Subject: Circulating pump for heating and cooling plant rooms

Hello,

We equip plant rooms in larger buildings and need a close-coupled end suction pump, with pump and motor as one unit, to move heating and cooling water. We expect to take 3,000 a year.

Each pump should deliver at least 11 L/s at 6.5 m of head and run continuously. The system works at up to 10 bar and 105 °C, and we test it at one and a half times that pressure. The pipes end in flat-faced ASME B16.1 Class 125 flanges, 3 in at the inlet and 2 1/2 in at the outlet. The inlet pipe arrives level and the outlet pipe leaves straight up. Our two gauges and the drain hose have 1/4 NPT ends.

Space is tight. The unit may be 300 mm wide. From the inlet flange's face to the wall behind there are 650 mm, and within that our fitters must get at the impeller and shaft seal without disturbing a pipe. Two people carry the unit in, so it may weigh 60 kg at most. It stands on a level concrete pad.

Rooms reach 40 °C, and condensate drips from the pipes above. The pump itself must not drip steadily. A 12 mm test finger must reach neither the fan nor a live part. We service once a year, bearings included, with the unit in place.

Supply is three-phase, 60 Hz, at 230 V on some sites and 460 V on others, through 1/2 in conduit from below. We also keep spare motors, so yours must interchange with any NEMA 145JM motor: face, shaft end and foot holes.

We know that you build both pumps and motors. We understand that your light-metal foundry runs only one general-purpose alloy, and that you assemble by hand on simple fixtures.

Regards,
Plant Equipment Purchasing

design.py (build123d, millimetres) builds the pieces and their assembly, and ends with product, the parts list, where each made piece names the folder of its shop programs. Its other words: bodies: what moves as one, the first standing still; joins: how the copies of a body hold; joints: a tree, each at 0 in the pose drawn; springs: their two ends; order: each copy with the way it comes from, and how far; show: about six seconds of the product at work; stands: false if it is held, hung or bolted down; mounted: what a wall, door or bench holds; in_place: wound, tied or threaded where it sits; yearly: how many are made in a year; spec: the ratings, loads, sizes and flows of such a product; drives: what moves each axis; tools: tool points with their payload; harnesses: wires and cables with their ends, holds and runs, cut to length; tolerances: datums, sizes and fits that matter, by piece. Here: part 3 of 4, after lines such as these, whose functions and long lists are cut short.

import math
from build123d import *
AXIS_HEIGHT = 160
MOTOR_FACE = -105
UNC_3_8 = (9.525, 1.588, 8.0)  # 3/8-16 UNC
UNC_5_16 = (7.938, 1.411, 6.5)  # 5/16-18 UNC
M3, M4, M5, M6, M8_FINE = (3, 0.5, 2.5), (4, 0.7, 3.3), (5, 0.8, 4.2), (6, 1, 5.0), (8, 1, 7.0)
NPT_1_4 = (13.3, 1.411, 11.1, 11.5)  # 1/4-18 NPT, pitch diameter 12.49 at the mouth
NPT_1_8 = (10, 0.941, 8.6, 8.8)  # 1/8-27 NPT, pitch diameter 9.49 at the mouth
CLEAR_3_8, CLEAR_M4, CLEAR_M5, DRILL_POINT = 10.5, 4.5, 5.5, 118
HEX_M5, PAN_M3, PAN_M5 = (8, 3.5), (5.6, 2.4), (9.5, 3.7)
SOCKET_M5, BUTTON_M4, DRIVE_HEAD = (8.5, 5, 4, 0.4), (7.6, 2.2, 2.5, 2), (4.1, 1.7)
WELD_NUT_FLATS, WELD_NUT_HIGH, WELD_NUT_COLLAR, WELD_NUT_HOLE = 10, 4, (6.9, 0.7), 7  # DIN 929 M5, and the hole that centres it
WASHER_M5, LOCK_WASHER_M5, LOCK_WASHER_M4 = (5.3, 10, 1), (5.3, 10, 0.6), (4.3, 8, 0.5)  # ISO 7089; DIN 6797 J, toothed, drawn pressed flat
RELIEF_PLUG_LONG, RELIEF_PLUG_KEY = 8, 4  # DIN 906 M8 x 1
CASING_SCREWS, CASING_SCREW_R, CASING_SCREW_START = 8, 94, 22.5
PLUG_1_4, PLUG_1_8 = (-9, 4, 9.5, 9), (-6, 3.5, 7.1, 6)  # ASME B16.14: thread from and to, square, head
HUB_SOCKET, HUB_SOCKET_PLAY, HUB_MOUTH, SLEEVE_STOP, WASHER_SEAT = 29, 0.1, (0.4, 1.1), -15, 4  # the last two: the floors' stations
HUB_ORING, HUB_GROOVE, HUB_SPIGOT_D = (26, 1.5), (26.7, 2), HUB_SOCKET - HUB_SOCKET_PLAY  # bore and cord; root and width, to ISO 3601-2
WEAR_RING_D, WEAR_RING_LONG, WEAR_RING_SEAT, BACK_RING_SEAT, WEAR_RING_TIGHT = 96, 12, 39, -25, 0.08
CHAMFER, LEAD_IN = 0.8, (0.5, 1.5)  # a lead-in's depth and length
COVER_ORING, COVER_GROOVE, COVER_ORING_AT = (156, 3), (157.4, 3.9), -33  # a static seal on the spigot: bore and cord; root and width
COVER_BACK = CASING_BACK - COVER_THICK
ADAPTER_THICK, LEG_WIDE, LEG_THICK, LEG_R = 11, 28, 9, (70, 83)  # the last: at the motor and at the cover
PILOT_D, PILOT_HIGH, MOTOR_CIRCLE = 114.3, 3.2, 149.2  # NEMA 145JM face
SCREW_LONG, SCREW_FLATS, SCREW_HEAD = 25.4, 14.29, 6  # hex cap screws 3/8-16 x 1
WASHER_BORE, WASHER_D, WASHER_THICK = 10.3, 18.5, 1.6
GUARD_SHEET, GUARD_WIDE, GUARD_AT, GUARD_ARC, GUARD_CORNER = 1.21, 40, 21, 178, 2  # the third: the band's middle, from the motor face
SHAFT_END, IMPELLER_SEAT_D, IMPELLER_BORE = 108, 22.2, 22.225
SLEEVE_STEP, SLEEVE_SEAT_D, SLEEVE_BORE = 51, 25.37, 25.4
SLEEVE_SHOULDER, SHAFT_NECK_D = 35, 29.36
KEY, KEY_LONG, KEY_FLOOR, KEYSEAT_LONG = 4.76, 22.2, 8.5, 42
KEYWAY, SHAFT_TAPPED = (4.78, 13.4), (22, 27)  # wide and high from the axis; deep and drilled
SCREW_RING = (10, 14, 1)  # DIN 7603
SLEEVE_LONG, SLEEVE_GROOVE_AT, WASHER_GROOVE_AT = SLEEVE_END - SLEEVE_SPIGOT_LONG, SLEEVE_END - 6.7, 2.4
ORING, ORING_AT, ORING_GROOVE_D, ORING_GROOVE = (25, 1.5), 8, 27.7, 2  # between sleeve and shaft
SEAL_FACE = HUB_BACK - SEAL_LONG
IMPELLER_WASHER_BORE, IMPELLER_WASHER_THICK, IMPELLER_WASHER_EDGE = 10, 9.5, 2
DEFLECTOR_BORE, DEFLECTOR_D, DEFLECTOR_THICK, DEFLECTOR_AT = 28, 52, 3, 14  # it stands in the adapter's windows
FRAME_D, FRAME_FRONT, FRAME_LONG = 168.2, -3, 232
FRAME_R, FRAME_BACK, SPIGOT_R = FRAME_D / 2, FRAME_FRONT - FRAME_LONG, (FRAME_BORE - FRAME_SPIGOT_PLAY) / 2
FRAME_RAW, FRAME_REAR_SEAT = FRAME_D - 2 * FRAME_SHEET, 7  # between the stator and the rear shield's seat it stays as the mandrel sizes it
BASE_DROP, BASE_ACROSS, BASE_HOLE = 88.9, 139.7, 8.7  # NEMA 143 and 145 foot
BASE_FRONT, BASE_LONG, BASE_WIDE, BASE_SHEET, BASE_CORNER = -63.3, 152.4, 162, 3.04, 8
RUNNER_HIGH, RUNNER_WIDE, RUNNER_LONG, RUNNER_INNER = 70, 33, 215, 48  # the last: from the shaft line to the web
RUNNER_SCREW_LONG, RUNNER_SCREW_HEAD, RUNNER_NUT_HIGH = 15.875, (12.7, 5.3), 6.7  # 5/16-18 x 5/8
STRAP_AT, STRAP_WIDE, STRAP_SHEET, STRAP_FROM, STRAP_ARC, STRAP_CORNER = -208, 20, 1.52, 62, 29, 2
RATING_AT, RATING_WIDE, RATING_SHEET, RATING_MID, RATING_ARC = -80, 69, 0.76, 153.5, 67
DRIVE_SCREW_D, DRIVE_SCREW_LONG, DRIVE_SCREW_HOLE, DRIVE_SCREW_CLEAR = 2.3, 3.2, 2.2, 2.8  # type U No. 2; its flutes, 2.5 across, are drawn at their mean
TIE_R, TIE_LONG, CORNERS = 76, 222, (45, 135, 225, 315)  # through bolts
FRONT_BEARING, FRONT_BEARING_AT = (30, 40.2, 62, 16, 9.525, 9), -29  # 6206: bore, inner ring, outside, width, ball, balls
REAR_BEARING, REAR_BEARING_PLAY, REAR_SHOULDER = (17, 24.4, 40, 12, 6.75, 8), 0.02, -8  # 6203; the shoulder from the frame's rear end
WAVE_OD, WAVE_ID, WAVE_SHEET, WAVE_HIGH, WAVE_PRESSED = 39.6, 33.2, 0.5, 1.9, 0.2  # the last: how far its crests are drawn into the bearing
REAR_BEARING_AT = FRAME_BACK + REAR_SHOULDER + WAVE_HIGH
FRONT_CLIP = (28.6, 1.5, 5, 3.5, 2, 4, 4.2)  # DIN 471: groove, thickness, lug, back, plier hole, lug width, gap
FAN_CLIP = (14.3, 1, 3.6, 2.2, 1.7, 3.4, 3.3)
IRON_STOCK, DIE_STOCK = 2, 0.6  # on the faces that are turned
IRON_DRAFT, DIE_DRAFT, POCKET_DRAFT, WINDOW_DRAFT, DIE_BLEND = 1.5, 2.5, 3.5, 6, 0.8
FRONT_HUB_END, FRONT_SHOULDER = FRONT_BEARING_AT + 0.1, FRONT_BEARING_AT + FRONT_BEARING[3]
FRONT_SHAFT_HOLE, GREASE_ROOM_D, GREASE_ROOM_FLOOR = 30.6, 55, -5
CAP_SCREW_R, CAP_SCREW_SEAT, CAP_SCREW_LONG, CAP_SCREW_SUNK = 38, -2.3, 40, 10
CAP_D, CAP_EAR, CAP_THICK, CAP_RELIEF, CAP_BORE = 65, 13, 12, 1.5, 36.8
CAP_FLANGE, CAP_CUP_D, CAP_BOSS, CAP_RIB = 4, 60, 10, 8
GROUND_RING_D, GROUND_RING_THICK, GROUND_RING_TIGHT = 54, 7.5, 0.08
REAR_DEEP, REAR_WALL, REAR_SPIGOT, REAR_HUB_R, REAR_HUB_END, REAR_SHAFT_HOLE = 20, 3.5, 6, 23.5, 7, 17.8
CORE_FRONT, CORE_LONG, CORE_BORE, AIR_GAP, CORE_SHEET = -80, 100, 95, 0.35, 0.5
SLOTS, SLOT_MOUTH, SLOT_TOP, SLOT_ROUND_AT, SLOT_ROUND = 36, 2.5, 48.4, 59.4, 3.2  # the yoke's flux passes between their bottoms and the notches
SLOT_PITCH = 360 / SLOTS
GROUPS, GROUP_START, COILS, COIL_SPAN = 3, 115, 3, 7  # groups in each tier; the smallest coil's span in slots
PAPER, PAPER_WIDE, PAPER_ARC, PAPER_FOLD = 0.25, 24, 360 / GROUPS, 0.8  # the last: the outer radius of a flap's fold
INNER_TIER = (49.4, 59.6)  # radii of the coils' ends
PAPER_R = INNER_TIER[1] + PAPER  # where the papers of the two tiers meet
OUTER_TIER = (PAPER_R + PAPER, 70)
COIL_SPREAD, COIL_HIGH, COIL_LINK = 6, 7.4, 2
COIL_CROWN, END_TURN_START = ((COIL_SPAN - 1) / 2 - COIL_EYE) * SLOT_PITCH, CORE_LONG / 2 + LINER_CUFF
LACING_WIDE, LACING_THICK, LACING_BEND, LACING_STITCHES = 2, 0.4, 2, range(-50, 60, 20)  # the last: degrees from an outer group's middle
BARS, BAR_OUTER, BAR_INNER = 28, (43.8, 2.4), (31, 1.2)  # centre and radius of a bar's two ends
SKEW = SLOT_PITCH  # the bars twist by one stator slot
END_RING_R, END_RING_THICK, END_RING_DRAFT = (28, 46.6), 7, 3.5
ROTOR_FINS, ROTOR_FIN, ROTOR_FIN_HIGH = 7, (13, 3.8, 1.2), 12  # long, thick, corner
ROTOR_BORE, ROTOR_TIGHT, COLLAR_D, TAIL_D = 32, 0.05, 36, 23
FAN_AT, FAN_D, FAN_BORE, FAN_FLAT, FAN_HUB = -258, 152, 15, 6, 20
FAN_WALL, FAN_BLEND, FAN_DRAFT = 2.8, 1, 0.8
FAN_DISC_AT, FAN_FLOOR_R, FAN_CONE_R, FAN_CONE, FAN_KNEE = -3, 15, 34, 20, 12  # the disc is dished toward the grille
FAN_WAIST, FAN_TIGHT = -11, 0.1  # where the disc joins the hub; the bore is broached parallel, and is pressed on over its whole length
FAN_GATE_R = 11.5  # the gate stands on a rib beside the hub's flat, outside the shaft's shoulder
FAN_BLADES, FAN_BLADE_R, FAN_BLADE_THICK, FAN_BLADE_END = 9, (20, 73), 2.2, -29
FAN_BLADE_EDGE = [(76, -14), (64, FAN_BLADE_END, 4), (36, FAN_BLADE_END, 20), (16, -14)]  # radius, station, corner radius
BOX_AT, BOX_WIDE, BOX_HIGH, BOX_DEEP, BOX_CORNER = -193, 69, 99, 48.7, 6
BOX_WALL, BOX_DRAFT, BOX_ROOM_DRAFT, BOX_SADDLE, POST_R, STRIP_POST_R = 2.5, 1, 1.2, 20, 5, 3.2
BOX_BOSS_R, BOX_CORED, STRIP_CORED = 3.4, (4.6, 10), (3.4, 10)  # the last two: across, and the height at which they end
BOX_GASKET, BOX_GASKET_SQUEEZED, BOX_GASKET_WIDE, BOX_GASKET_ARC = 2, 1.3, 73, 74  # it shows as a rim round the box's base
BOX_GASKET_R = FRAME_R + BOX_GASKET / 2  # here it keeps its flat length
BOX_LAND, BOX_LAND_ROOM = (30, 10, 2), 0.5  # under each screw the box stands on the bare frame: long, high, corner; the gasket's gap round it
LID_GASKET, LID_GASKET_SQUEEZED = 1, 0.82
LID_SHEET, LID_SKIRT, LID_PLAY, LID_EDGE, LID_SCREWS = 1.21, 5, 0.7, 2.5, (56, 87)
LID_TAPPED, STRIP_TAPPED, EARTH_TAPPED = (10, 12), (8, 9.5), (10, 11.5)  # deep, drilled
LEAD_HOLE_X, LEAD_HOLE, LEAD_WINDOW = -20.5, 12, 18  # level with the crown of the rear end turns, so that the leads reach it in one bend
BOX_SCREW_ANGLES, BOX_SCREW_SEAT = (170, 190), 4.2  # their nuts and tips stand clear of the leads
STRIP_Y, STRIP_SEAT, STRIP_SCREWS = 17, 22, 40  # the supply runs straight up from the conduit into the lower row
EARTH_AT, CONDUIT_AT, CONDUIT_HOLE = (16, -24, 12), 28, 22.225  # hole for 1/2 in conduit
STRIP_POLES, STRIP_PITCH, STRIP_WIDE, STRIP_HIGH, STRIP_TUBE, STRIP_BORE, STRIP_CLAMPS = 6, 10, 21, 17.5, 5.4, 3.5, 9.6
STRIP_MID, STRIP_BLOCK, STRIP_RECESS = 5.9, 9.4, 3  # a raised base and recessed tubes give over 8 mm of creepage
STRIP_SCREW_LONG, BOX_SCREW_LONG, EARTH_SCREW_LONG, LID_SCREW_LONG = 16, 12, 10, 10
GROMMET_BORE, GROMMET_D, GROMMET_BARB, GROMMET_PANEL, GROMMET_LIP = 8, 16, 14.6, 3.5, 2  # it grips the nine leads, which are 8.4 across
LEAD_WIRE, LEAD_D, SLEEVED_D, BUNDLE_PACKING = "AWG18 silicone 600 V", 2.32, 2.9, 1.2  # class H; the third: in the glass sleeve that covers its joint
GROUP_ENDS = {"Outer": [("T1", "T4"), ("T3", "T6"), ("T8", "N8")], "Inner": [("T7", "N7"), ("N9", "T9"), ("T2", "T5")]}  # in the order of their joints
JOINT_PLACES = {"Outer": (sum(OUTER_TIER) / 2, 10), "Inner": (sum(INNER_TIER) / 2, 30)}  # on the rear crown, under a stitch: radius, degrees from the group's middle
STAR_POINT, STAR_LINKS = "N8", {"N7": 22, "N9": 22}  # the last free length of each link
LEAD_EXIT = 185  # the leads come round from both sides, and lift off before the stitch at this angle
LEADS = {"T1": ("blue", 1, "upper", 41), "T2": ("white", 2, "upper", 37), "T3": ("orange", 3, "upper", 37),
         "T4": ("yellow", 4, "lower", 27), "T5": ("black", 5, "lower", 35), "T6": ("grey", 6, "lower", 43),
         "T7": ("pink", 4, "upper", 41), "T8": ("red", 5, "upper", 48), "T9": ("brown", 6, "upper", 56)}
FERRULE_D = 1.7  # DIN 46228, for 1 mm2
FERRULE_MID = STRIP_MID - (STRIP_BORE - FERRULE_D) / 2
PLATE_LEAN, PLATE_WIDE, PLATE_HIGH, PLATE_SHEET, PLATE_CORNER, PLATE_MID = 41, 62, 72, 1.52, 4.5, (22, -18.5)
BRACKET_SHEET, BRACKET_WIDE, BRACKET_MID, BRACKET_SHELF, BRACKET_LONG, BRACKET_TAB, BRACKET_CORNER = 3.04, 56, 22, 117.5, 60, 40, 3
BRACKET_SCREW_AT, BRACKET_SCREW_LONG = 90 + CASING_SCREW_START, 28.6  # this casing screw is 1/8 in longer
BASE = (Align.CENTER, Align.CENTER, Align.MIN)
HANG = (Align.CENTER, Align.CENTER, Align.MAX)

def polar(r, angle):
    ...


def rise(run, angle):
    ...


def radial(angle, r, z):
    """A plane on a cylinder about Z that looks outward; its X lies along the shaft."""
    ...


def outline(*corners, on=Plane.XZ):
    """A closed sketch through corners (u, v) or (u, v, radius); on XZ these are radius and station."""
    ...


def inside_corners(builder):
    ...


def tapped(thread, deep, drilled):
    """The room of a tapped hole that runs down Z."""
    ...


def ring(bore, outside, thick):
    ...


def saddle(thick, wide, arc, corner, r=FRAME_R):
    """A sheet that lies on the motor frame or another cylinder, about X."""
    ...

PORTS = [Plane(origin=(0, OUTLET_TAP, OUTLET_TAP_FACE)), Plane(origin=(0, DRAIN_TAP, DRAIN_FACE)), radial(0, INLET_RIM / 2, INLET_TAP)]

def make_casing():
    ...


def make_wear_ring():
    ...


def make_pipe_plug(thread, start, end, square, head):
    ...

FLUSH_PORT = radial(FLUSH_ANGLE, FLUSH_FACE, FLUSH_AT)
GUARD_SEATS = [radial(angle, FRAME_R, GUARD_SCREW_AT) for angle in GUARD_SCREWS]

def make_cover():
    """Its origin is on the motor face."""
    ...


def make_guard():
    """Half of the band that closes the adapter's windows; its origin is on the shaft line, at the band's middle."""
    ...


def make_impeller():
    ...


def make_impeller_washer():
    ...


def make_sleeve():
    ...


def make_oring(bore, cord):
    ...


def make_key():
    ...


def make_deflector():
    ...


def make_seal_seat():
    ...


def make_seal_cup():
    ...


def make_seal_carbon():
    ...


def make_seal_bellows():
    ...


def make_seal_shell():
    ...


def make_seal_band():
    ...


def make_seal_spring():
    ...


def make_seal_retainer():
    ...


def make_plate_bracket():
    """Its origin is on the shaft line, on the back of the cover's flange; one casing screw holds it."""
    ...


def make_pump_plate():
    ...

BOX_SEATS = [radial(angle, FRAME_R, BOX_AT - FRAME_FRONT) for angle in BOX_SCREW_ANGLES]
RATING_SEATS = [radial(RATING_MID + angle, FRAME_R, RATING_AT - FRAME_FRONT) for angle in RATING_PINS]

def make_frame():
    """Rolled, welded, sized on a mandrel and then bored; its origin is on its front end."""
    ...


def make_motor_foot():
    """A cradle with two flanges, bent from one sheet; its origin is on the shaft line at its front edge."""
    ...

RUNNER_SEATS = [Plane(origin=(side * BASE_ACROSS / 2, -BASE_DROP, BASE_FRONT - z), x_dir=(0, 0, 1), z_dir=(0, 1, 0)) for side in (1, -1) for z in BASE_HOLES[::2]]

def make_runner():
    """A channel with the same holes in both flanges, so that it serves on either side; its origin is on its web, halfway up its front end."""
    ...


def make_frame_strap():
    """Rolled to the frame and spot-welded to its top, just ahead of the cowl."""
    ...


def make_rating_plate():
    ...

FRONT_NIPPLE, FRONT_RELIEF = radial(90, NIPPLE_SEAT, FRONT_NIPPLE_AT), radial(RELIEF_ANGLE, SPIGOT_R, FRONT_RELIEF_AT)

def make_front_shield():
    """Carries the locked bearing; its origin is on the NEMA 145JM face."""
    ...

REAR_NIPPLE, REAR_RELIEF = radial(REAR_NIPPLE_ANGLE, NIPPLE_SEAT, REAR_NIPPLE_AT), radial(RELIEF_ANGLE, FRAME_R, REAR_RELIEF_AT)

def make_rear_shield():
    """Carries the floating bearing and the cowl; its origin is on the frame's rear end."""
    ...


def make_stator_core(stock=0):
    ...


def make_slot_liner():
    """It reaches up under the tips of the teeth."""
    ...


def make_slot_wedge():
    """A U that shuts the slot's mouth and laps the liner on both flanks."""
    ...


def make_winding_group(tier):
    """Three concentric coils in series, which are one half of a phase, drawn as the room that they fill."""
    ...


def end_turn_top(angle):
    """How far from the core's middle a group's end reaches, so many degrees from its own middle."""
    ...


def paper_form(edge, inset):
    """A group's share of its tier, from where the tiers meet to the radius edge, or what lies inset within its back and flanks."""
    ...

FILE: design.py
def make_phase_paper(edge):
    """A trough round a group's end: its back faces the other tier, and a flap, which reaches down to the liners' cuffs, each neighbour in its own."""
    with BuildPart() as paper:
        with BuildSketch():
            add(paper_form(edge, 0))
            add(paper_form(edge, PAPER), mode=Mode.SUBTRACT)
        extrude(amount=COIL_SPREAD + PAPER_WIDE)
        add(ring(2 * PAPER_R - 3 * PAPER_FOLD, 2 * PAPER_R + 3 * PAPER_FOLD, COIL_SPREAD), mode=Mode.SUBTRACT)  # the coils' necks pass under the back
    return paper.part


GROUP_ANGLES = [GROUP_START + k * 360 / GROUPS for k in range(GROUPS)]
# Each end of the winding: its group's tier and number, and the radius and angle of its joint
JOINTS = {name: (tier, k + 1, JOINT_PLACES[tier][0], round(angle + turned + side * JOINT_PLACES[tier][1]) % 360)
          for tier, turned in (("Outer", 0), ("Inner", 180)) for k, angle in enumerate(GROUP_ANGLES) for side, name in zip((-1, 1), GROUP_ENDS[tier][k])}


def lane(name):
    """The angles of the stitches over a wire, the short way round from its joint, until it lifts off toward the grommet or reaches the star point."""
    start, end = JOINTS[name][3], LEAD_EXIT if name in LEADS else JOINTS[STAR_POINT][3]
    turn = (end - start + 180) % 360 - 180
    return range(start, start + turn, LACING_STITCHES.step if turn > 0 else -LACING_STITCHES.step)


def bundle_d(wires):
    """Across so many leads that are tied together."""
    return SLEEVED_D if wires == 1 else LEAD_D * max(2, BUNDLE_PACKING * math.sqrt(wires))


# Beyond their joints the wires run together where the tiers meet: the angle of each stitch over them, and the bundle's diameter there
PASSED = [angle for name in (*LEADS, *STAR_LINKS) for angle in lane(name)[1:]]
BUNDLES = {angle: bundle_d(PASSED.count(angle)) for angle in sorted(set(PASSED))}
# All that lies on the rear end turns under the lacing: radius, angle, diameter
LACED = [*[(PAPER_R, angle, d) for angle, d in BUNDLES.items()], *[(r, angle, SLEEVED_D) for _, _, r, angle in JOINTS.values()]]


def laced_height(r, d):
    """How far from the core's middle a joint lies on the crown, or a bundle in its hitch."""
    return end_turn_top(0) + d / 2 + (LACING_THICK if r == PAPER_R else 0)


def over_lead(r, d):
    """The points (radius, height) at which a stitch bends over a joint, or over a bundle, where it crosses its own hitch."""
    reach = (d + LACING_THICK if r == PAPER_R else d) / 2 - LACING_BEND
    return [(r + u, laced_height(r, d) + LACING_BEND + v) for u, v in (polar(reach, way) for way in ((45, 90, 135) if reach > 0 else (90,)))]


def taut(points):
    """Of these points (radius, height), those that a tape touches which is drawn over them, from the outside inward."""
    def hidden(r, z):
        return any(a < r < b and z < za + (zb - za) * (r - a) / (b - a) + 0.01 for a, za in points for b, zb in points)

    return sorted((point for point in points if not hidden(*point)), reverse=True)


def stitch(angle, turned, laced):
    """One stitch, so many degrees from an outer group's middle and from the first group's, drawn over what is laced in there."""
    (inner, middle), outer, bend = INNER_TIER, OUTER_TIER[1], LACING_BEND
    arc, apart, near = math.degrees(LACING_WIDE / outer), 180 / GROUPS, END_TURN_START + COIL_SPREAD / 2 + bend
    outer_top, inner_top = end_turn_top(abs(angle) - arc / 2), end_turn_top(apart - abs(angle) - arc / 2)
    leads = [point for r, at, d in laced if (GROUP_START - turned - at) % 360 == 0 for point in over_lead(r, d)]
    tops = taut([(inner + bend, inner_top), (middle, max(outer_top, inner_top)), (outer - bend, outer_top), *leads])
    bundle = outline((inner + bend, near), (outer - bend, near), *[(r, z - bend) for r, z in tops]).wire()
    with BuildPart() as loop:
        revolve(Face(bundle.offset_2d(bend + LACING_THICK), [bundle.offset_2d(bend)]), Axis.Z, arc)
    return Rot(0, 0, turned - arc / 2) * loop.part


def hitch(angle, d):
    """The half hitch that a stitch takes round a bundle."""
    place = Rot(0, 0, GROUP_START - angle) * Pos(PAPER_R, LACING_WIDE / 2, laced_height(PAPER_R, d)) * Rot(90, 0, 0)
    return place * ring(d, d + 2 * LACING_THICK, LACING_WIDE)


def make_lacing(laced=()):
    """Tape that binds the coils' ends, and these leads and joints onto them: a stitch through every second gap between the slots, and a run from stitch to stitch."""
    loops = [stitch(angle, turned, laced) for angle in LACING_STITCHES for turned in range(angle, angle + 360, 360 // GROUPS)]
    hitches = [hitch(angle, d) for r, angle, d in laced if r == PAPER_R]
    with BuildPart() as lacing:
        with Locations((0, 0, end_turn_top(0) - (COILS * COIL_HIGH + LACING_WIDE) / 2)):
            add(ring(2 * OUTER_TIER[1], 2 * OUTER_TIER[1] + LACING_THICK, LACING_WIDE))
        add(loops + hitches)
    return lacing.part


def rotor_bars():
    """What fills the rotor's closed, skewed slots."""
    (far, large), (near, small) = BAR_OUTER, BAR_INNER
    flank = math.degrees(math.asin((large - small) / (far - near)))
    with BuildSketch(Plane.XY.offset(-CORE_LONG / 2)) as slot:
        with BuildLine():
            head = CenterArc((far, 0), large, -90 - flank, 180 + 2 * flank)
            foot = CenterArc((near, 0), small, 90 + flank, 180 - 2 * flank)
            Line(head @ 1, foot @ 0)
            Line(foot @ 1, head @ 0)
        make_face()
    with BuildPart() as bars:
        with PolarLocations(0, BARS):
            add(Solid.extrude_linear_with_rotation(slot.sketch.face(), (0, 0, 0), (0, 0, CORE_LONG), SKEW))
    return bars.part


def make_rotor_core(stock=0):
    with BuildPart() as core:
        Cylinder(CORE_BORE / 2 - AIR_GAP + stock, CORE_LONG)
        Hole(ROTOR_BORE / 2 - stock)
        add(rotor_bars(), mode=Mode.SUBTRACT)
    return core.part

def end_ring():
    """The front one of the rings that short the bars, with the fins that stir the air."""
    (inner, outer), end, draft = END_RING_R, CORE_LONG / 2, rise(END_RING_THICK, END_RING_DRAFT)
    with BuildPart() as shorting:
        revolve(outline((inner, end), (outer, end), (outer - draft, end + END_RING_THICK, 1), (inner + draft, end + END_RING_THICK, 1)), Axis.Z)
        with BuildSketch(Plane.XY.offset(end + END_RING_THICK)):
            with PolarLocations((inner + outer) / 2, ROTOR_FINS):
                RectangleRounded(*ROTOR_FIN)
        extrude(amount=ROTOR_FIN_HIGH, taper=3)
        fillet(shorting.faces().filter_by(Plane.XY).sort_by(Axis.Z)[1].edges().filter_by(lambda edge: edge.length < ROTOR_FIN[0]), 0.8)
    return shorting.part


def make_rotor_cage():
    """Bars and end rings, die-cast into the rotor core."""
    with BuildPart() as cage:
        add(end_ring())
        mirror(about=Plane.XY)
        add(rotor_bars())
    return cage.part


# Diameter, the station at which it ends toward the fan, and the chamfer on its outer end
SHAFT_STEPS = {
    "impeller seat": (IMPELLER_SEAT_D, SLEEVE_STEP, CHAMFER),
    "sleeve seat": (SLEEVE_SEAT_D, SLEEVE_SHOULDER, 1),
    "neck": (SHAFT_NECK_D, -6, 0.2),
    "front bearing seat": (FRONT_BEARING[0] + 0.01, FRONT_BEARING_AT, 0.3),
    "collar": (COLLAR_D, CORE_FRONT, 0.2),
    "rotor seat": (ROTOR_BORE + ROTOR_TIGHT, CORE_FRONT - CORE_LONG - 2, 1),
    "tail": (TAIL_D, REAR_BEARING_AT + REAR_BEARING[3], 0.2),
    "rear bearing seat": (REAR_BEARING[0] + 0.01, REAR_BEARING_AT - 1, 0.3),
    "rear neck": (REAR_BEARING[0] - 0.7, FAN_AT, 0.1),
    "fan end": (FAN_BORE, FAN_AT - FAN_HUB - 4, CHAMFER),
}
# DIN 471 grooves: diameter, width, station
SHAFT_GROOVES = [(FRONT_CLIP[0], FRONT_CLIP[1] + 0.1, FRONT_SHOULDER), (FAN_CLIP[0], FAN_CLIP[1] + 0.1, FAN_AT - FAN_HUB - FAN_CLIP[1] - 0.1)]


def make_shaft():
    """Its origin is on the motor face."""
    with BuildPart() as shaft:
        start = SHAFT_END
        for d, end, edge in SHAFT_STEPS.values():
            with BuildPart() as step:
                with Locations((0, 0, end)):
                    Cylinder(d / 2, start - end, align=BASE)
                chamfer(step.edges().sort_by(Axis.Z)[-1 if end >= CORE_FRONT else 0], edge)
            start = end
        for d, wide, z in SHAFT_GROOVES:
            with Locations((0, 0, z)):
                add(ring(d, COLLAR_D, wide), mode=Mode.SUBTRACT)
        with BuildSketch(radial(90, KEY_FLOOR, SHAFT_END)):
            SlotOverall(2 * KEYSEAT_LONG, KEY)
        extrude(amount=KEY, mode=Mode.SUBTRACT)
        with Locations((0, FAN_FLAT, FAN_AT)):  # the flat that drives the fan
            Box(FAN_BORE, 3, 2 * FAN_HUB, align=(Align.CENTER, Align.MIN, Align.MAX), mode=Mode.SUBTRACT)
        with Locations((0, 0, SHAFT_END)):
            add(tapped(UNC_3_8, *SHAFT_TAPPED), mode=Mode.SUBTRACT)
    return shaft.part


def fan_seat(outset=0):
    """The section of the shaft's end with its flat, or what lies so far outside it."""
    with BuildSketch(Plane.XY.offset(FAN_WAIST)) as seat:
        Circle(FAN_BORE / 2 + outset)
        with Locations((0, FAN_FLAT + outset)):
            Rectangle(FAN_D, FAN_BORE, align=(Align.CENTER, Align.MIN), mode=Mode.SUBTRACT)
    return seat.sketch


def fan_dish(behind):
    """The disc's face toward the motor from the axis to the rim, or what lies so far behind it, as radius and station."""
    face = FAN_DISC_AT - behind
    floor = face - rise(FAN_CONE_R - FAN_FLOOR_R, FAN_CONE)
    return [(0, floor), (FAN_FLOOR_R, floor, FAN_KNEE), (FAN_CONE_R, face, FAN_KNEE), (FAN_D / 2 - rise(behind, 2 * FAN_DRAFT), face)]


def fan_form():
    """Radial blades, so that it cools in either direction; its origin is on the shaft's shoulder."""
    with BuildPart() as blades:
        with BuildSketch(Plane.XY.offset(FAN_DISC_AT)):
            with PolarLocations(sum(FAN_BLADE_R) / 2, FAN_BLADES, 90):
                SlotOverall(FAN_BLADE_R[1] - FAN_BLADE_R[0], FAN_BLADE_THICK)
        extrude(amount=FAN_BLADE_END, taper=FAN_DRAFT)
        revolve(outline(*fan_dish(FAN_WALL / 2), *FAN_BLADE_EDGE), Axis.Z, mode=Mode.INTERSECT)
    with BuildPart() as fan:
        revolve(outline(*fan_dish(0), *fan_dish(FAN_WALL)[::-1]), Axis.Z)
        extrude(fan_seat(FAN_WALL), amount=FAN_HUB, both=True, taper=FAN_DRAFT)
        Cylinder(FAN_D, FAN_HUB, align=HANG, mode=Mode.INTERSECT)
        with BuildSketch():  # the gate's rib
            with Locations((0, (FAN_BORE / 2 + FAN_GATE_R) / 2)):
                SlotCenterToCenter(FAN_GATE_R - FAN_BORE / 2, FAN_WALL, rotation=90)
        extrude(amount=FAN_WAIST, taper=-FAN_DRAFT)
        add(blades.part)
        fillet(inside_corners(fan), FAN_BLEND)
    return fan.part


def make_fan():
    with BuildPart() as fan:
        add(fan_form())
        extrude(fan_seat(-FAN_TIGHT / 2), amount=FAN_HUB, both=True, mode=Mode.SUBTRACT)
    return fan.part


# The cap's bore from the bearing's side, and the grounding ring's seat from the other, as radius and station
CAP_FRONT_BORE = [(GREASE_ROOM_D / 2, 0), (GREASE_ROOM_D / 2, -CAP_RELIEF), (CAP_BORE / 2, -CAP_RELIEF), (CAP_BORE / 2, GROUND_RING_THICK - CAP_THICK)]
CAP_SEAT_R = (GROUND_RING_D - GROUND_RING_TIGHT) / 2
CAP_REAR_BORE = [(CAP_SEAT_R + 0.4, -CAP_THICK), (CAP_SEAT_R, 1 - CAP_THICK), (CAP_SEAT_R, GROUND_RING_THICK - CAP_THICK), (CAP_BORE / 2, GROUND_RING_THICK - CAP_THICK)]


def bearing_cap_casting():
    """A flange with two ears, and behind it a cup and two ribbed bosses; parted on its face."""
    stock, floor = DIE_STOCK, GROUND_RING_THICK - CAP_THICK - DIE_STOCK
    with BuildPart() as cap:
        with BuildSketch(Plane.XY.offset(stock)) as flange:
            Circle(CAP_D / 2)
            SlotCenterToCenter(2 * CAP_SCREW_R, CAP_EAR)
            fillet(flange.vertices().filter_by(lambda v: 1 < abs(v.Y) and abs(v.X) < CAP_SCREW_R - 1), 3)
        extrude(amount=-CAP_FLANGE - stock, taper=2)
        with BuildSketch(Plane.XY.offset(-CAP_THICK)) as cup:
            Circle(CAP_CUP_D / 2)
            Rectangle(2 * CAP_SCREW_R, CAP_RIB)
            with PolarLocations(CAP_SCREW_R, 2):
                Circle(CAP_BOSS / 2)
            fillet(cup.vertices().filter_by(lambda v: abs(v.Y) > 1), 1)
        extrude(amount=CAP_THICK - CAP_FLANGE, taper=-2)
        fillet(cap.faces().filter_by(Plane.XY).sort_by(Axis.Z)[1].inner_wires()[0].edges(), 0.6)
        revolve(outline((0, stock), (CAP_BORE / 2 - stock - 0.3, stock), (CAP_BORE / 2 - stock + 0.1, floor), (CAP_SEAT_R - stock - 0.2, floor, 1),
                        (CAP_SEAT_R - stock + 0.3, -CAP_THICK), (0, -CAP_THICK)), Axis.Z, mode=Mode.SUBTRACT)
    return cap.part


def make_bearing_cap():
    """Clamps the front bearing's outer ring and holds the grounding ring; its origin is on the bearing."""
    with BuildPart() as cap:
        add(bearing_cap_casting())
        revolve(outline((CAP_D, 0), *CAP_FRONT_BORE[:-1], *CAP_REAR_BORE[::-1], (CAP_D, -CAP_THICK)), Axis.Z, mode=Mode.INTERSECT)
        with PolarLocations(CAP_SCREW_R, 2):
            Hole(M5[0] / 2)
    return cap.part


def make_grounding_ring():
    with BuildPart() as grounding:
        add(ring(COLLAR_D + 4, GROUND_RING_D, GROUND_RING_THICK))
        with Locations((0, 0, 3)):  # the fibres ride on the shaft, and are drawn just clear of it
            add(ring(COLLAR_D + 0.04, COLLAR_D + 6, 1.5))
    return grounding.part


def make_inner_ring(bore, race, outside, wide, ball, balls):
    """With the balls and their cage."""
    pitch = (bore + outside) / 2
    with BuildPart() as inner:
        add(ring(bore, race, wide))
        with Locations((0, 0, wide / 2)):
            with PolarLocations(pitch / 2, balls):
                Sphere(ball / 2)
        with Locations((0, 0, wide / 2 - 0.6)):
            add(ring(pitch - 2.4, pitch + 2.4, 1.2))
    return inner.part


def make_outer_ring(bore, race, outside, wide, ball, balls):
    """With its one shield, which is turned toward the winding and keeps the grease from it."""
    with BuildPart() as outer:
        add(ring(bore + outside - race, outside, wide))
        chamfer(outer.edges().filter_by(GeomType.CIRCLE).group_by(SortBy.RADIUS)[-1], 0.3)
        with Locations((0, 0, wide / 2)):
            Torus((bore + outside) / 4, ball / 2 + 0.03, mode=Mode.SUBTRACT)
        with Locations((0, 0, wide - 0.8)):
            add(ring(race + 0.5, outside - 2, 0.4))
    return outer.part


def make_wave_washer():
    wave = (WAVE_HIGH + WAVE_PRESSED - WAVE_SHEET) / 2
    rims = [Edge.make_spline([(*polar(d / 2, a), wave + polar(wave, 3 * a)[0]) for a in range(0, 360, 10)], periodic=True) for d in (WAVE_ID, WAVE_OD)]
    with BuildPart() as washer:
        extrude(Face.make_surface_from_curves(*rims), amount=WAVE_SHEET, dir=(0, 0, 1))
    return washer.part


def make_circlip(groove, thick, lug, back, hole, wide, gap):
    inner, across = groove / 2, (gap + wide) / 2
    with BuildPart() as clip:
        with BuildSketch() as flat:
            with Locations((0, 0.2 * back)):
                Circle(inner + 0.8 * back)
            with Locations((-across, -0.6 * inner), (across, -0.6 * inner)):
                Rectangle(wide, inner + lug, align=(Align.CENTER, Align.MAX))
            Circle(inner + lug, mode=Mode.INTERSECT)
            Circle(inner, mode=Mode.SUBTRACT)
            Rectangle(gap, inner + 2 * lug, align=(Align.CENTER, Align.MAX), mode=Mode.SUBTRACT)
            fillet(flat.vertices(), 0.15 * back)
            down = math.sqrt((inner + lug - hole) ** 2 - across**2)
            with Locations((-across, -down), (across, -down)):
                Circle(hole / 2, mode=Mode.SUBTRACT)
        extrude(amount=thick)
    return clip.part


# ================================================================ Terminal box


def box_form(inset, draft):
    """The box's outside, or the room inset within it, down to the saddle on the frame."""
    with BuildPart() as form:
        with BuildSketch(Plane.XY.offset(BOX_DEEP)):
            RectangleRounded(BOX_WIDE - 2 * inset, BOX_HIGH - 2 * inset, BOX_CORNER - inset)
        extrude(amount=-BOX_DEEP - BOX_SADDLE, taper=draft)
        with Locations((0, 0, -FRAME_R)):
            Cylinder(FRAME_R + BOX_GASKET_SQUEEZED + inset, 2 * BOX_WIDE, rotation=(0, 90, 0), mode=Mode.SUBTRACT)
    return form.part


STRIP_POSTS = [(side * STRIP_SCREWS / 2, STRIP_Y, STRIP_SEAT) for side in (-1, 1)]
BOX_POSTS = [Pos(0, 0, -FRAME_R) * Rot(angle - 180, 0, 0) * Pos(0, 0, FRAME_R + BOX_SCREW_SEAT) for angle in BOX_SCREW_ANGLES]  # square to the frame
CONDUIT = Pos(0, -BOX_HIGH / 2, BOX_DEEP) * Rot(90 + BOX_DRAFT, 0, 0) * Pos(0, CONDUIT_AT - BOX_DEEP, 0)  # in the drafted bottom wall


def box_shell():
    """The box's outside with its two lands; its corner bosses and the strip's posts are cored out from the saddle"""
    with BuildPart() as shell:
        with BuildSketch(Plane.XY.offset(BOX_GASKET)):
            with Locations(*[(0, polar(FRAME_R, angle)[1]) for angle in BOX_SCREW_ANGLES]):
                RectangleRounded(*BOX_LAND)
        extrude(amount=-3 * BOX_GASKET, taper=POCKET_DRAFT)
        with Locations((0, 0, -FRAME_R)):
            Cylinder(FRAME_R, 2 * BOX_WIDE, rotation=(0, 90, 0), mode=Mode.SUBTRACT)
        add(box_form(0, BOX_DRAFT))
        with BuildSketch(Plane.XY.offset(BOX_CORED[1])):
            with GridLocations(*LID_SCREWS, 2, 2):
                Circle(BOX_CORED[0] / 2)
        extrude(amount=-BOX_CORED[1] - BOX_SADDLE, taper=-BOX_ROOM_DRAFT, mode=Mode.SUBTRACT)
        with BuildSketch(*[Plane(origin=(x, y, STRIP_CORED[1])) for x, y, _ in STRIP_POSTS]):
            Circle(STRIP_CORED[0] / 2)
        extrude(amount=-BOX_SADDLE, taper=-POCKET_DRAFT, mode=Mode.SUBTRACT)
    return shell.part


def box_room():
    """The inside of the box, round the corner bosses and the posts for screws, terminal strip and earth screw"""
    with BuildPart() as room:
        add(box_form(BOX_WALL, BOX_ROOM_DRAFT))
        with BuildSketch(Plane.XY.offset(BOX_DEEP)):
            with GridLocations(LID_SCREWS[0] + 4, LID_SCREWS[1] + 4, 2, 2):
                RectangleRounded(2 * BOX_BOSS_R + 4, 2 * BOX_BOSS_R + 4, BOX_BOSS_R)
        extrude(amount=-BOX_DEEP - BOX_SADDLE, taper=-BOX_ROOM_DRAFT, mode=Mode.SUBTRACT)
        fillet(room.edges(Select.NEW).filter_by(lambda edge: edge.length > BOX_DEEP), 1.5)
        fillet(room.faces().filter_by(GeomType.CYLINDER).sort_by(SortBy.AREA)[-1].edges(), DIE_BLEND)
        for places, r in ((STRIP_POSTS, STRIP_POST_R), ([EARTH_AT], POST_R)):
            with BuildSketch(*[Plane(origin=place) for place in places]):
                Circle(r)
            extrude(amount=-BOX_DEEP, taper=-DIE_DRAFT, mode=Mode.SUBTRACT)
            fillet(room.edges(Select.NEW), DIE_BLEND)
        with Locations(*BOX_POSTS):  # low pads for the two screws
            Cone(POST_R + BOX_WALL / 2, POST_R, BOX_WALL, align=HANG, mode=Mode.SUBTRACT)
        with BuildSketch(Plane(origin=(LEAD_HOLE_X, 0, 0))):  # the window for the leads
            Circle(LEAD_WINDOW / 2)
        extrude(amount=2 * BOX_WALL, taper=-WINDOW_DRAFT)
    return room.part


def make_terminal_box():
    with BuildPart() as box:
        add(box_shell())
        add(box_room(), mode=Mode.SUBTRACT)
        with Locations(*BOX_POSTS):
            Hole(CLEAR_M5 / 2, 2 * BOX_WALL)
        with Locations((0, 0, BOX_DEEP)):
            with GridLocations(*LID_SCREWS, 2, 2):
                add(tapped(M4, *LID_TAPPED), mode=Mode.SUBTRACT)
        with Locations(*STRIP_POSTS):
            add(tapped(M3, *STRIP_TAPPED), mode=Mode.SUBTRACT)
        with Locations(EARTH_AT):
            add(tapped(M5, *EARTH_TAPPED), mode=Mode.SUBTRACT)
        with Locations(CONDUIT):
            Hole(CONDUIT_HOLE / 2, 2 * BOX_WALL)
    return box.part


def box_gasket_window():
    """Round the two lands and the window for the leads: its middle along the shaft, and its length, height and corner."""
    long, high, corner = BOX_LAND
    rear, front = LEAD_HOLE_X - LEAD_WINDOW / 2, long / 2 + BOX_LAND_ROOM
    top = BOX_GASKET_R * math.asin(polar(1, BOX_SCREW_ANGLES[0])[1] + high / FRAME_D) + BOX_LAND_ROOM
    return (rear + front) / 2, front - rear, 2 * top, corner


def make_box_gasket():
    middle, long, high, corner = box_gasket_window()
    with BuildPart() as gasket:
        add(saddle(BOX_GASKET, BOX_GASKET_WIDE, BOX_GASKET_ARC, BOX_CORNER))
        with Locations((0, 0, middle)):
            add(saddle(BOX_GASKET, long, math.degrees(high / BOX_GASKET_R), corner), mode=Mode.SUBTRACT)
    return gasket.part


def make_lid_gasket():
    with BuildPart() as gasket:
        with BuildSketch():
            RectangleRounded(BOX_WIDE - 1.4, BOX_HIGH - 1.4, BOX_CORNER - 0.7)
            RectangleRounded(BOX_WIDE - 12, BOX_HIGH - 12, 14, mode=Mode.SUBTRACT)
            with GridLocations(*LID_SCREWS, 2, 2):
                Circle(CLEAR_M4 / 2, mode=Mode.SUBTRACT)
        extrude(amount=LID_GASKET)
    return gasket.part


def lid_form(outset, skirt):
    """What the lid's inside encloses, or a face so far outside it, with a skirt of that depth."""
    out = LID_PLAY + outset
    with BuildPart() as form:
        with BuildSketch(Plane.XY.offset(outset)):
            RectangleRounded(BOX_WIDE + 2 * out, BOX_HIGH + 2 * out, BOX_CORNER + out)
        extrude(amount=-skirt - outset)
        fillet(form.edges().group_by(Axis.Z)[-1], LID_EDGE + outset)
    return form.part


def make_lid():
    """A shallow pressing; its origin is on its inner face."""
    with BuildPart() as lid:
        add(lid_form(LID_SHEET, LID_SKIRT))
        add(lid_form(0, LID_SKIRT), mode=Mode.SUBTRACT)
        with GridLocations(*LID_SCREWS, 2, 2):
            Hole(CLEAR_M4 / 2)
    return lid.part


def make_grommet():
    bore, hole, rim, lip, wall = GROMMET_BORE / 2, LEAD_HOLE / 2, GROMMET_D / 2, GROMMET_LIP, GROMMET_PANEL
    with BuildPart() as grommet:
        revolve(outline((bore, lip, 0.4), (rim, lip, 0.8), (rim, 0, 0.8), (hole, 0), (hole, -wall), (GROMMET_BARB / 2, -wall, 0.3),
                        (hole, -wall - lip, 0.8), (bore, -wall - lip, 0.4)), Axis.Z)
    return grommet.part


def make_conduit_plug():
    r = CONDUIT_HOLE / 2
    with BuildPart() as plug:
        revolve(outline((0, 1.6), (13.25, 1.6, 0.8), (13.25, 0), (r - 0.1, 0), (r - 0.1, -BOX_WALL), (r + 0.4, -BOX_WALL - 0.3),
                        (r - 0.7, -8), (r - 1.3, -8), (r - 1.3, 0), (0, 0)), Axis.Z)
        with PolarLocations(r, 4):
            Box(4, 2, 8, align=HANG, mode=Mode.SUBTRACT)
    return plug.part


def make_strip_housing():
    with BuildPart() as housing:
        Box(STRIP_POLES * STRIP_PITCH - 3, 5.6, 2.5, align=BASE)
        with GridLocations(STRIP_PITCH, 0, STRIP_POLES, 1):
            Box(STRIP_PITCH - 1, STRIP_WIDE, STRIP_BLOCK, align=BASE)
        with GridLocations(STRIP_PITCH, STRIP_CLAMPS, STRIP_POLES, 2):
            Cylinder(3.45, STRIP_HIGH, align=BASE)
            with Locations((0, 0, STRIP_HIGH)):
                CounterBoreHole(2, 2.65, STRIP_HIGH - STRIP_MID - STRIP_TUBE / 2, STRIP_HIGH - STRIP_MID)
        with GridLocations(STRIP_PITCH, 0, STRIP_POLES - 1, 1):
            Hole(1.6)
        with BuildSketch(Plane.XZ.shift_origin((0, 0, STRIP_MID))):
            with GridLocations(STRIP_PITCH, 0, STRIP_POLES, 1):
                Circle(STRIP_TUBE / 2 + 0.03)
        extrude(amount=STRIP_WIDE, both=True, mode=Mode.SUBTRACT)
    return housing.part


def make_strip_tubes():
    with BuildPart() as tubes:
        with BuildSketch(Plane.XZ.shift_origin((0, 0, STRIP_MID))):
            with GridLocations(STRIP_PITCH, 0, STRIP_POLES, 1):
                Circle(STRIP_TUBE / 2)
                Circle(STRIP_BORE / 2, mode=Mode.SUBTRACT)
        extrude(amount=STRIP_WIDE / 2 - STRIP_RECESS, both=True)
        with Locations((0, 0, STRIP_MID)):
            with GridLocations(STRIP_PITCH, STRIP_CLAMPS, STRIP_POLES, 2):
                Cylinder(M3[0] / 2 + 0.03, STRIP_HIGH, align=BASE, mode=Mode.SUBTRACT)
    return tubes.part


def make_strip_clamps():
    """Nine bear on the ferrules of the motor's leads; the first three of the lower row take the supply."""
    top = STRIP_HIGH - 1.5
    with BuildPart() as clamps:
        with Locations((0, 0, top)):
            with GridLocations(STRIP_PITCH, STRIP_CLAMPS, STRIP_POLES, 2):
                Cylinder(M3[0] / 2, top - FERRULE_MID - FERRULE_D / 2, align=HANG)
                Cylinder(2.4, 2.1, align=HANG)
                Box(6, 0.8, 1.8, mode=Mode.SUBTRACT)
    return clamps.part


# ================================================================ Fasteners


def shank(d, long):
    with BuildPart() as part:
        Cylinder(d / 2, long, align=HANG)
        chamfer(part.edges().group_by(Axis.Z)[0], 0.12 * d)
    return part.part


def make_hex_screw(d, long, flats, head):
    with BuildPart() as screw:
        with BuildSketch():
            RegularPolygon(flats / 2, 6, major_radius=False)
        extrude(amount=head)
        revolve(outline((0, 0), (0.6 * flats, 0), (0.6 * flats, head - 0.07 * flats), (0.48 * flats, head), (0, head)), Axis.Z, mode=Mode.INTERSECT)
        add(shank(d, long))
    return screw.part


def make_pan_screw(d, long, across, head):
    with BuildPart() as screw:
        Cylinder(across / 2, head, align=BASE)
        fillet(screw.edges().group_by(Axis.Z)[-1], 0.55 * head)
        with Locations((0, 0, head)):
            with PolarLocations(0, 2, angular_range=180):
                Box(0.5 * across, 0.22 * d, head, mode=Mode.SUBTRACT)
        add(shank(d, long))
    return screw.part


def make_socket_screw(d, long, across, head, key, edge):
    with BuildPart() as screw:
        Cylinder(across / 2, head, align=BASE)
        fillet(screw.edges().group_by(Axis.Z)[-1], edge)
        with BuildSketch(Plane.XY.offset(head)):
            RegularPolygon(key / 2, 6, major_radius=False)
        extrude(amount=-0.58 * head, mode=Mode.SUBTRACT)
        add(shank(d, long))
    return screw.part


def make_weld_nut():
    with BuildPart() as nut:
        with BuildSketch():
            RegularPolygon(WELD_NUT_FLATS / 2, 6, major_radius=False, rotation=30)
        extrude(amount=-WELD_NUT_HIGH)
        Cylinder(WELD_NUT_COLLAR[0] / 2, WELD_NUT_COLLAR[1], align=BASE)
        Hole(M5[0] / 2)
    return nut.part


def make_hex_nut(d, flats, high):
    with BuildPart() as nut:
        with BuildSketch():
            RegularPolygon(flats / 2, 6, major_radius=False)
        extrude(amount=high)
        Hole(d / 2)
    return nut.part


def make_drive_screw():
    with BuildPart() as screw:
        Cylinder(DRIVE_HEAD[0] / 2, DRIVE_HEAD[1], align=BASE)
        fillet(screw.edges().group_by(Axis.Z)[-1], 1.3)
        add(shank(DRIVE_SCREW_D, DRIVE_SCREW_LONG))
    return screw.part


def make_relief_plug():
    with BuildPart() as plug:
        add(shank(M8_FINE[0], RELIEF_PLUG_LONG))
        with BuildSketch():
            RegularPolygon(RELIEF_PLUG_KEY / 2, 6, major_radius=False)
        extrude(amount=-RELIEF_PLUG_LONG / 2, mode=Mode.SUBTRACT)
    return plug.part


def make_grease_nipple():
    with BuildPart() as nipple:  # cone head to DIN 71412 A
        add(shank(M6[0], 5.5))
        with BuildSketch():
            RegularPolygon(3.5, 6, major_radius=False, rotation=30)
        extrude(amount=6)
        revolve(outline((0, 6), (3, 6), (2.45, 7.4), (2.45, 8.8), (3.25, 9.8), (3.25, 10.9), (1.6, 13.5), (0, 13.5)), Axis.Z)
        Cylinder(1.25, 12, mode=Mode.SUBTRACT)
    return nipple.part


# ================================================================ Assembly


def on_shaft(station, angle=0):
    return Location(Plane.YZ.shift_origin((0, 0, AXIS_HEIGHT))) * Pos(0, 0, station) * Rot(0, 0, angle)


def on_motor(station, angle=0):
    return on_shaft(MOTOR_FACE + station, angle)


def in_box(x, y, z):
    return Location(Plane(origin=(MOTOR_FACE + BOX_AT, -FRAME_R, AXIS_HEIGHT), x_dir=(1, 0, 0), z_dir=(0, -1, 0))) * Pos(x, y, z)


FLIP = Rot(180, 0, 0)
CORE_MID = CORE_FRONT - CORE_LONG / 2
SLOT_ANGLES = [k * SLOT_PITCH for k in range(SLOTS)]
PAPER_ENDS = [end * Pos(0, 0, END_TURN_START) for end in (Location(), FLIP)]
CASING_ANGLES = [BRACKET_SCREW_AT + k * 360 / CASING_SCREWS for k in range(CASING_SCREWS)]
LID_FACE = BOX_DEEP + LID_GASKET_SQUEEZED + LID_SHEET
EARTH_SEAT = (*EARTH_AT[:2], EARTH_AT[2] + WASHER_M5[2])
NUT_SEAT = math.sqrt(FRAME_RAW**2 / 4 - WELD_NUT_FLATS**2 / 3) - FRAME_R  # a weld nut stands on its corners in the bore

if __name__ == "__main__":
    hex_screw, plug, nipple = make_hex_screw(UNC_3_8[0], SCREW_LONG, SCREW_FLATS, SCREW_HEAD), make_pipe_plug(NPT_1_4, *PLUG_1_4), make_grease_nipple()
    tie_bolt, cap_screw, drive_screw = make_hex_screw(M5[0], TIE_LONG, *HEX_M5), make_socket_screw(M5[0], CAP_SCREW_LONG, *SOCKET_M5), make_drive_screw()
    pan_m3, pan_m5 = make_pan_screw(M3[0], STRIP_SCREW_LONG, *PAN_M3), make_pan_screw(M5[0], BOX_SCREW_LONG, *PAN_M5)
    button_m4, lock_washer = make_socket_screw(M4[0], LID_SCREW_LONG, *BUTTON_M4), ring(*LOCK_WASHER_M5)
    bracket_screw, weld_nut = make_hex_screw(UNC_3_8[0], BRACKET_SCREW_LONG, SCREW_FLATS, SCREW_HEAD), make_weld_nut()
    liner, wedge = make_slot_liner(), make_slot_wedge()
    outer_group, inner_group = make_winding_group(OUTER_TIER), make_winding_group(INNER_TIER)
    outer_paper, inner_paper = make_phase_paper(OUTER_TIER[1]), make_phase_paper(INNER_TIER[0])
    relief_plug, lid_washer = make_relief_plug(), ring(*LOCK_WASHER_M4)
    guard, runner = make_guard(), make_runner()
    runner_screw = make_hex_screw(UNC_5_16[0], RUNNER_SCREW_LONG, *RUNNER_SCREW_HEAD)
    runner_nut = make_hex_nut(UNC_5_16[0], RUNNER_SCREW_HEAD[0], RUNNER_NUT_HIGH)
    wear_ring, hub_oring, washer = make_wear_ring(), make_oring(*HUB_ORING), ring(WASHER_BORE, WASHER_D, WASHER_THICK)
    assembly = Compound(children=[
        on_shaft(0) * make_casing(),  # Casing-1
        on_shaft(WEAR_RING_SEAT - WEAR_RING_LONG) * wear_ring,  # Wear ring-1
        on_shaft(BACK_RING_SEAT + WEAR_RING_LONG) * FLIP * wear_ring,  # Wear ring-2
        *[on_shaft(0) * Location(port) * plug for port in PORTS],  # Pipe plug
        on_shaft(COVER_ORING_AT) * make_oring(*COVER_ORING),  # Casing O-ring-1
        on_motor(0) * make_cover(),  # Cover-1
        on_motor(0) * Location(FLUSH_PORT) * make_pipe_plug(NPT_1_8, *PLUG_1_8),  # Flush plug-1
        on_shaft(COVER_BACK - BRACKET_SHEET, BRACKET_SCREW_AT) * Pos(CASING_SCREW_R, 0) * FLIP * bracket_screw,  # Bracket screw-1
        *[on_shaft(COVER_BACK, a) * Pos(CASING_SCREW_R, 0) * FLIP * hex_screw for a in CASING_ANGLES[1:]],  # Casing screw
        *[on_motor(ADAPTER_THICK, a) * Pos(MOTOR_CIRCLE / 2, 0) * washer for a in CORNERS],  # Motor washer
        *[on_motor(ADAPTER_THICK + WASHER_THICK, a) * Pos(MOTOR_CIRCLE / 2, 0) * Rot(0, 0, 30) * hex_screw for a in CORNERS],  # Motor screw
        *[on_motor(GUARD_AT, a) * guard for a in (0, 180)],  # Window guard
        *[on_motor(0) * Location(seat.offset(GUARD_SHEET)) * button_m4 for seat in GUARD_SEATS],  # Guard screw
        on_shaft(COVER_BACK, PLATE_LEAN) * make_plate_bracket(),  # Nameplate bracket-1
        on_shaft(0, PLATE_LEAN) * Pos(PLATE_MID[0], 0) * Location(radial(90, BRACKET_SHELF + BRACKET_SHEET, PLATE_MID[1])) * make_pump_plate(),  # Pump nameplate-1
        on_shaft(0) * make_impeller(),  # Impeller-1
        on_shaft(WASHER_SEAT - 0.5) * Pos(0, KEY_FLOOR) * make_key(),  # Key-1
        on_motor(SLEEVE_SHOULDER + SLEEVE_GROOVE_AT) * hub_oring,  # Hub O-ring-1
        on_shaft(WASHER_SEAT + WASHER_GROOVE_AT) * hub_oring,  # Hub O-ring-2
        on_shaft(WASHER_SEAT) * make_impeller_washer(),  # Impeller washer-1
        on_shaft(WASHER_SEAT + IMPELLER_WASHER_THICK) * ring(*SCREW_RING),  # Screw sealing ring-1
        on_shaft(WASHER_SEAT + IMPELLER_WASHER_THICK + SCREW_RING[2]) * hex_screw,  # Impeller screw-1
        on_motor(SLEEVE_SHOULDER) * make_sleeve(),  # Shaft sleeve-1

        on_motor(SLEEVE_SHOULDER + ORING_AT) * make_oring(*ORING),  # Sleeve O-ring-1
        on_motor(DEFLECTOR_AT) * make_deflector(),  # Deflector-1
        on_shaft(SEAL_FACE) * make_seal_seat(),  # Seal seat-1
        on_shaft(SEAL_FACE) * make_seal_cup(),  # Seal cup-1
        on_shaft(SEAL_FACE) * make_seal_carbon(),  # Seal carbon-1
        on_shaft(SEAL_FACE) * make_seal_bellows(),  # Seal bellows-1
        on_shaft(SEAL_FACE) * make_seal_shell(),  # Seal shell-1
        on_shaft(SEAL_FACE) * make_seal_band(),  # Seal band-1
        on_shaft(SEAL_FACE) * make_seal_spring(),  # Seal spring-1
        on_shaft(SEAL_FACE) * make_seal_retainer(),  # Seal retainer-1
        on_motor(FRAME_FRONT) * make_frame(),  # Motor frame-1
        on_motor(BASE_FRONT) * make_motor_foot(),  # Motor foot-1
        *[on_motor(0) * Pos(side * RUNNER_INNER, -BASE_DROP - RUNNER_HIGH / 2) * Rot(0, 0, 90 - 90 * side) * runner for side in (1, -1)],  # Motor runner
        *[on_motor(0) * Location(seat.offset(BASE_SHEET)) * runner_screw for seat in RUNNER_SEATS],  # Runner screw
        *[on_motor(0) * Location(seat.offset(-BASE_SHEET)) * FLIP * runner_nut for seat in RUNNER_SEATS],  # Runner nut
        on_motor(STRAP_AT - STRAP_WIDE / 2, STRAP_FROM + STRAP_ARC / 2) * make_frame_strap(),  # Frame strap-1
        *[on_motor(FRAME_FRONT) * Location(seat.offset(NUT_SEAT)) * weld_nut for seat in BOX_SEATS],  # Weld nut
        on_motor(RATING_AT, RATING_MID) * make_rating_plate(),  # Rating plate-1
        *[on_motor(FRAME_FRONT) * Location(seat.offset(RATING_SHEET)) * drive_screw for seat in RATING_SEATS],  # Drive screw
        on_motor(CORE_MID) * make_stator_core(),  # Stator core-1
        *[on_motor(CORE_MID, a) * liner for a in SLOT_ANGLES],  # Slot liner
        *[on_motor(CORE_MID, a) * wedge for a in SLOT_ANGLES],  # Slot wedge
        *[on_motor(CORE_MID, a) * outer_group for a in GROUP_ANGLES],  # Outer winding group
        *[on_motor(CORE_MID, a + 180) * inner_group for a in GROUP_ANGLES],  # Inner winding group
        *[on_motor(CORE_MID, a) * end * outer_paper for end in PAPER_ENDS for a in GROUP_ANGLES],  # Phase paper
        *[on_motor(CORE_MID, a + 180) * end * inner_paper for end in PAPER_ENDS for a in GROUP_ANGLES],  # Inner phase paper
        on_motor(CORE_MID, GROUP_START) * make_lacing(),  # Lacing-1
        on_motor(CORE_MID, GROUP_START) * FLIP * make_lacing(LACED),  # Lead lacing-1
        on_motor(0) * make_shaft(),  # Shaft-1
        on_motor(CORE_MID) * make_rotor_core(),  # Rotor core-1
        on_motor(CORE_MID) * make_rotor_cage(),  # Rotor cage-1
        on_motor(0) * make_front_shield(),  # Front shield-1
        on_motor(FRONT_BEARING_AT) * make_inner_ring(*FRONT_BEARING),  # Front bearing inner-1
        on_motor(FRONT_SHOULDER) * FLIP * make_outer_ring(*FRONT_BEARING),  # Front bearing outer-1
        on_motor(FRONT_SHOULDER) * make_circlip(*FRONT_CLIP),  # Bearing circlip-1
        on_motor(FRONT_BEARING_AT) * make_bearing_cap(),  # Bearing cap-1
        on_motor(FRONT_BEARING_AT - CAP_THICK) * make_grounding_ring(),  # Grounding ring-1
        *[on_motor(CAP_SCREW_SEAT, a) * Pos(CAP_SCREW_R, 0) * cap_screw for a in (0, 180)],  # Cap screw
        on_motor(FRAME_BACK) * make_rear_shield(),  # Rear shield-1
        on_motor(REAR_BEARING_AT) * make_inner_ring(*REAR_BEARING),  # Rear bearing inner-1
        on_motor(REAR_BEARING_AT) * make_outer_ring(*REAR_BEARING),  # Rear bearing outer-1
        on_motor(FRAME_BACK + REAR_SHOULDER) * make_wave_washer(),  # Wave washer-1
        *[on_motor(FRAME_BACK - REAR_DEEP, a) * Pos(TIE_R, 0) * FLIP * Rot(0, 0, 30) * tie_bolt for a in CORNERS],  # Through bolt
        on_motor(0) * Location(FRONT_NIPPLE) * nipple,  # Grease nipple-1
        on_motor(FRAME_BACK) * Location(REAR_NIPPLE) * nipple,  # Grease nipple-2
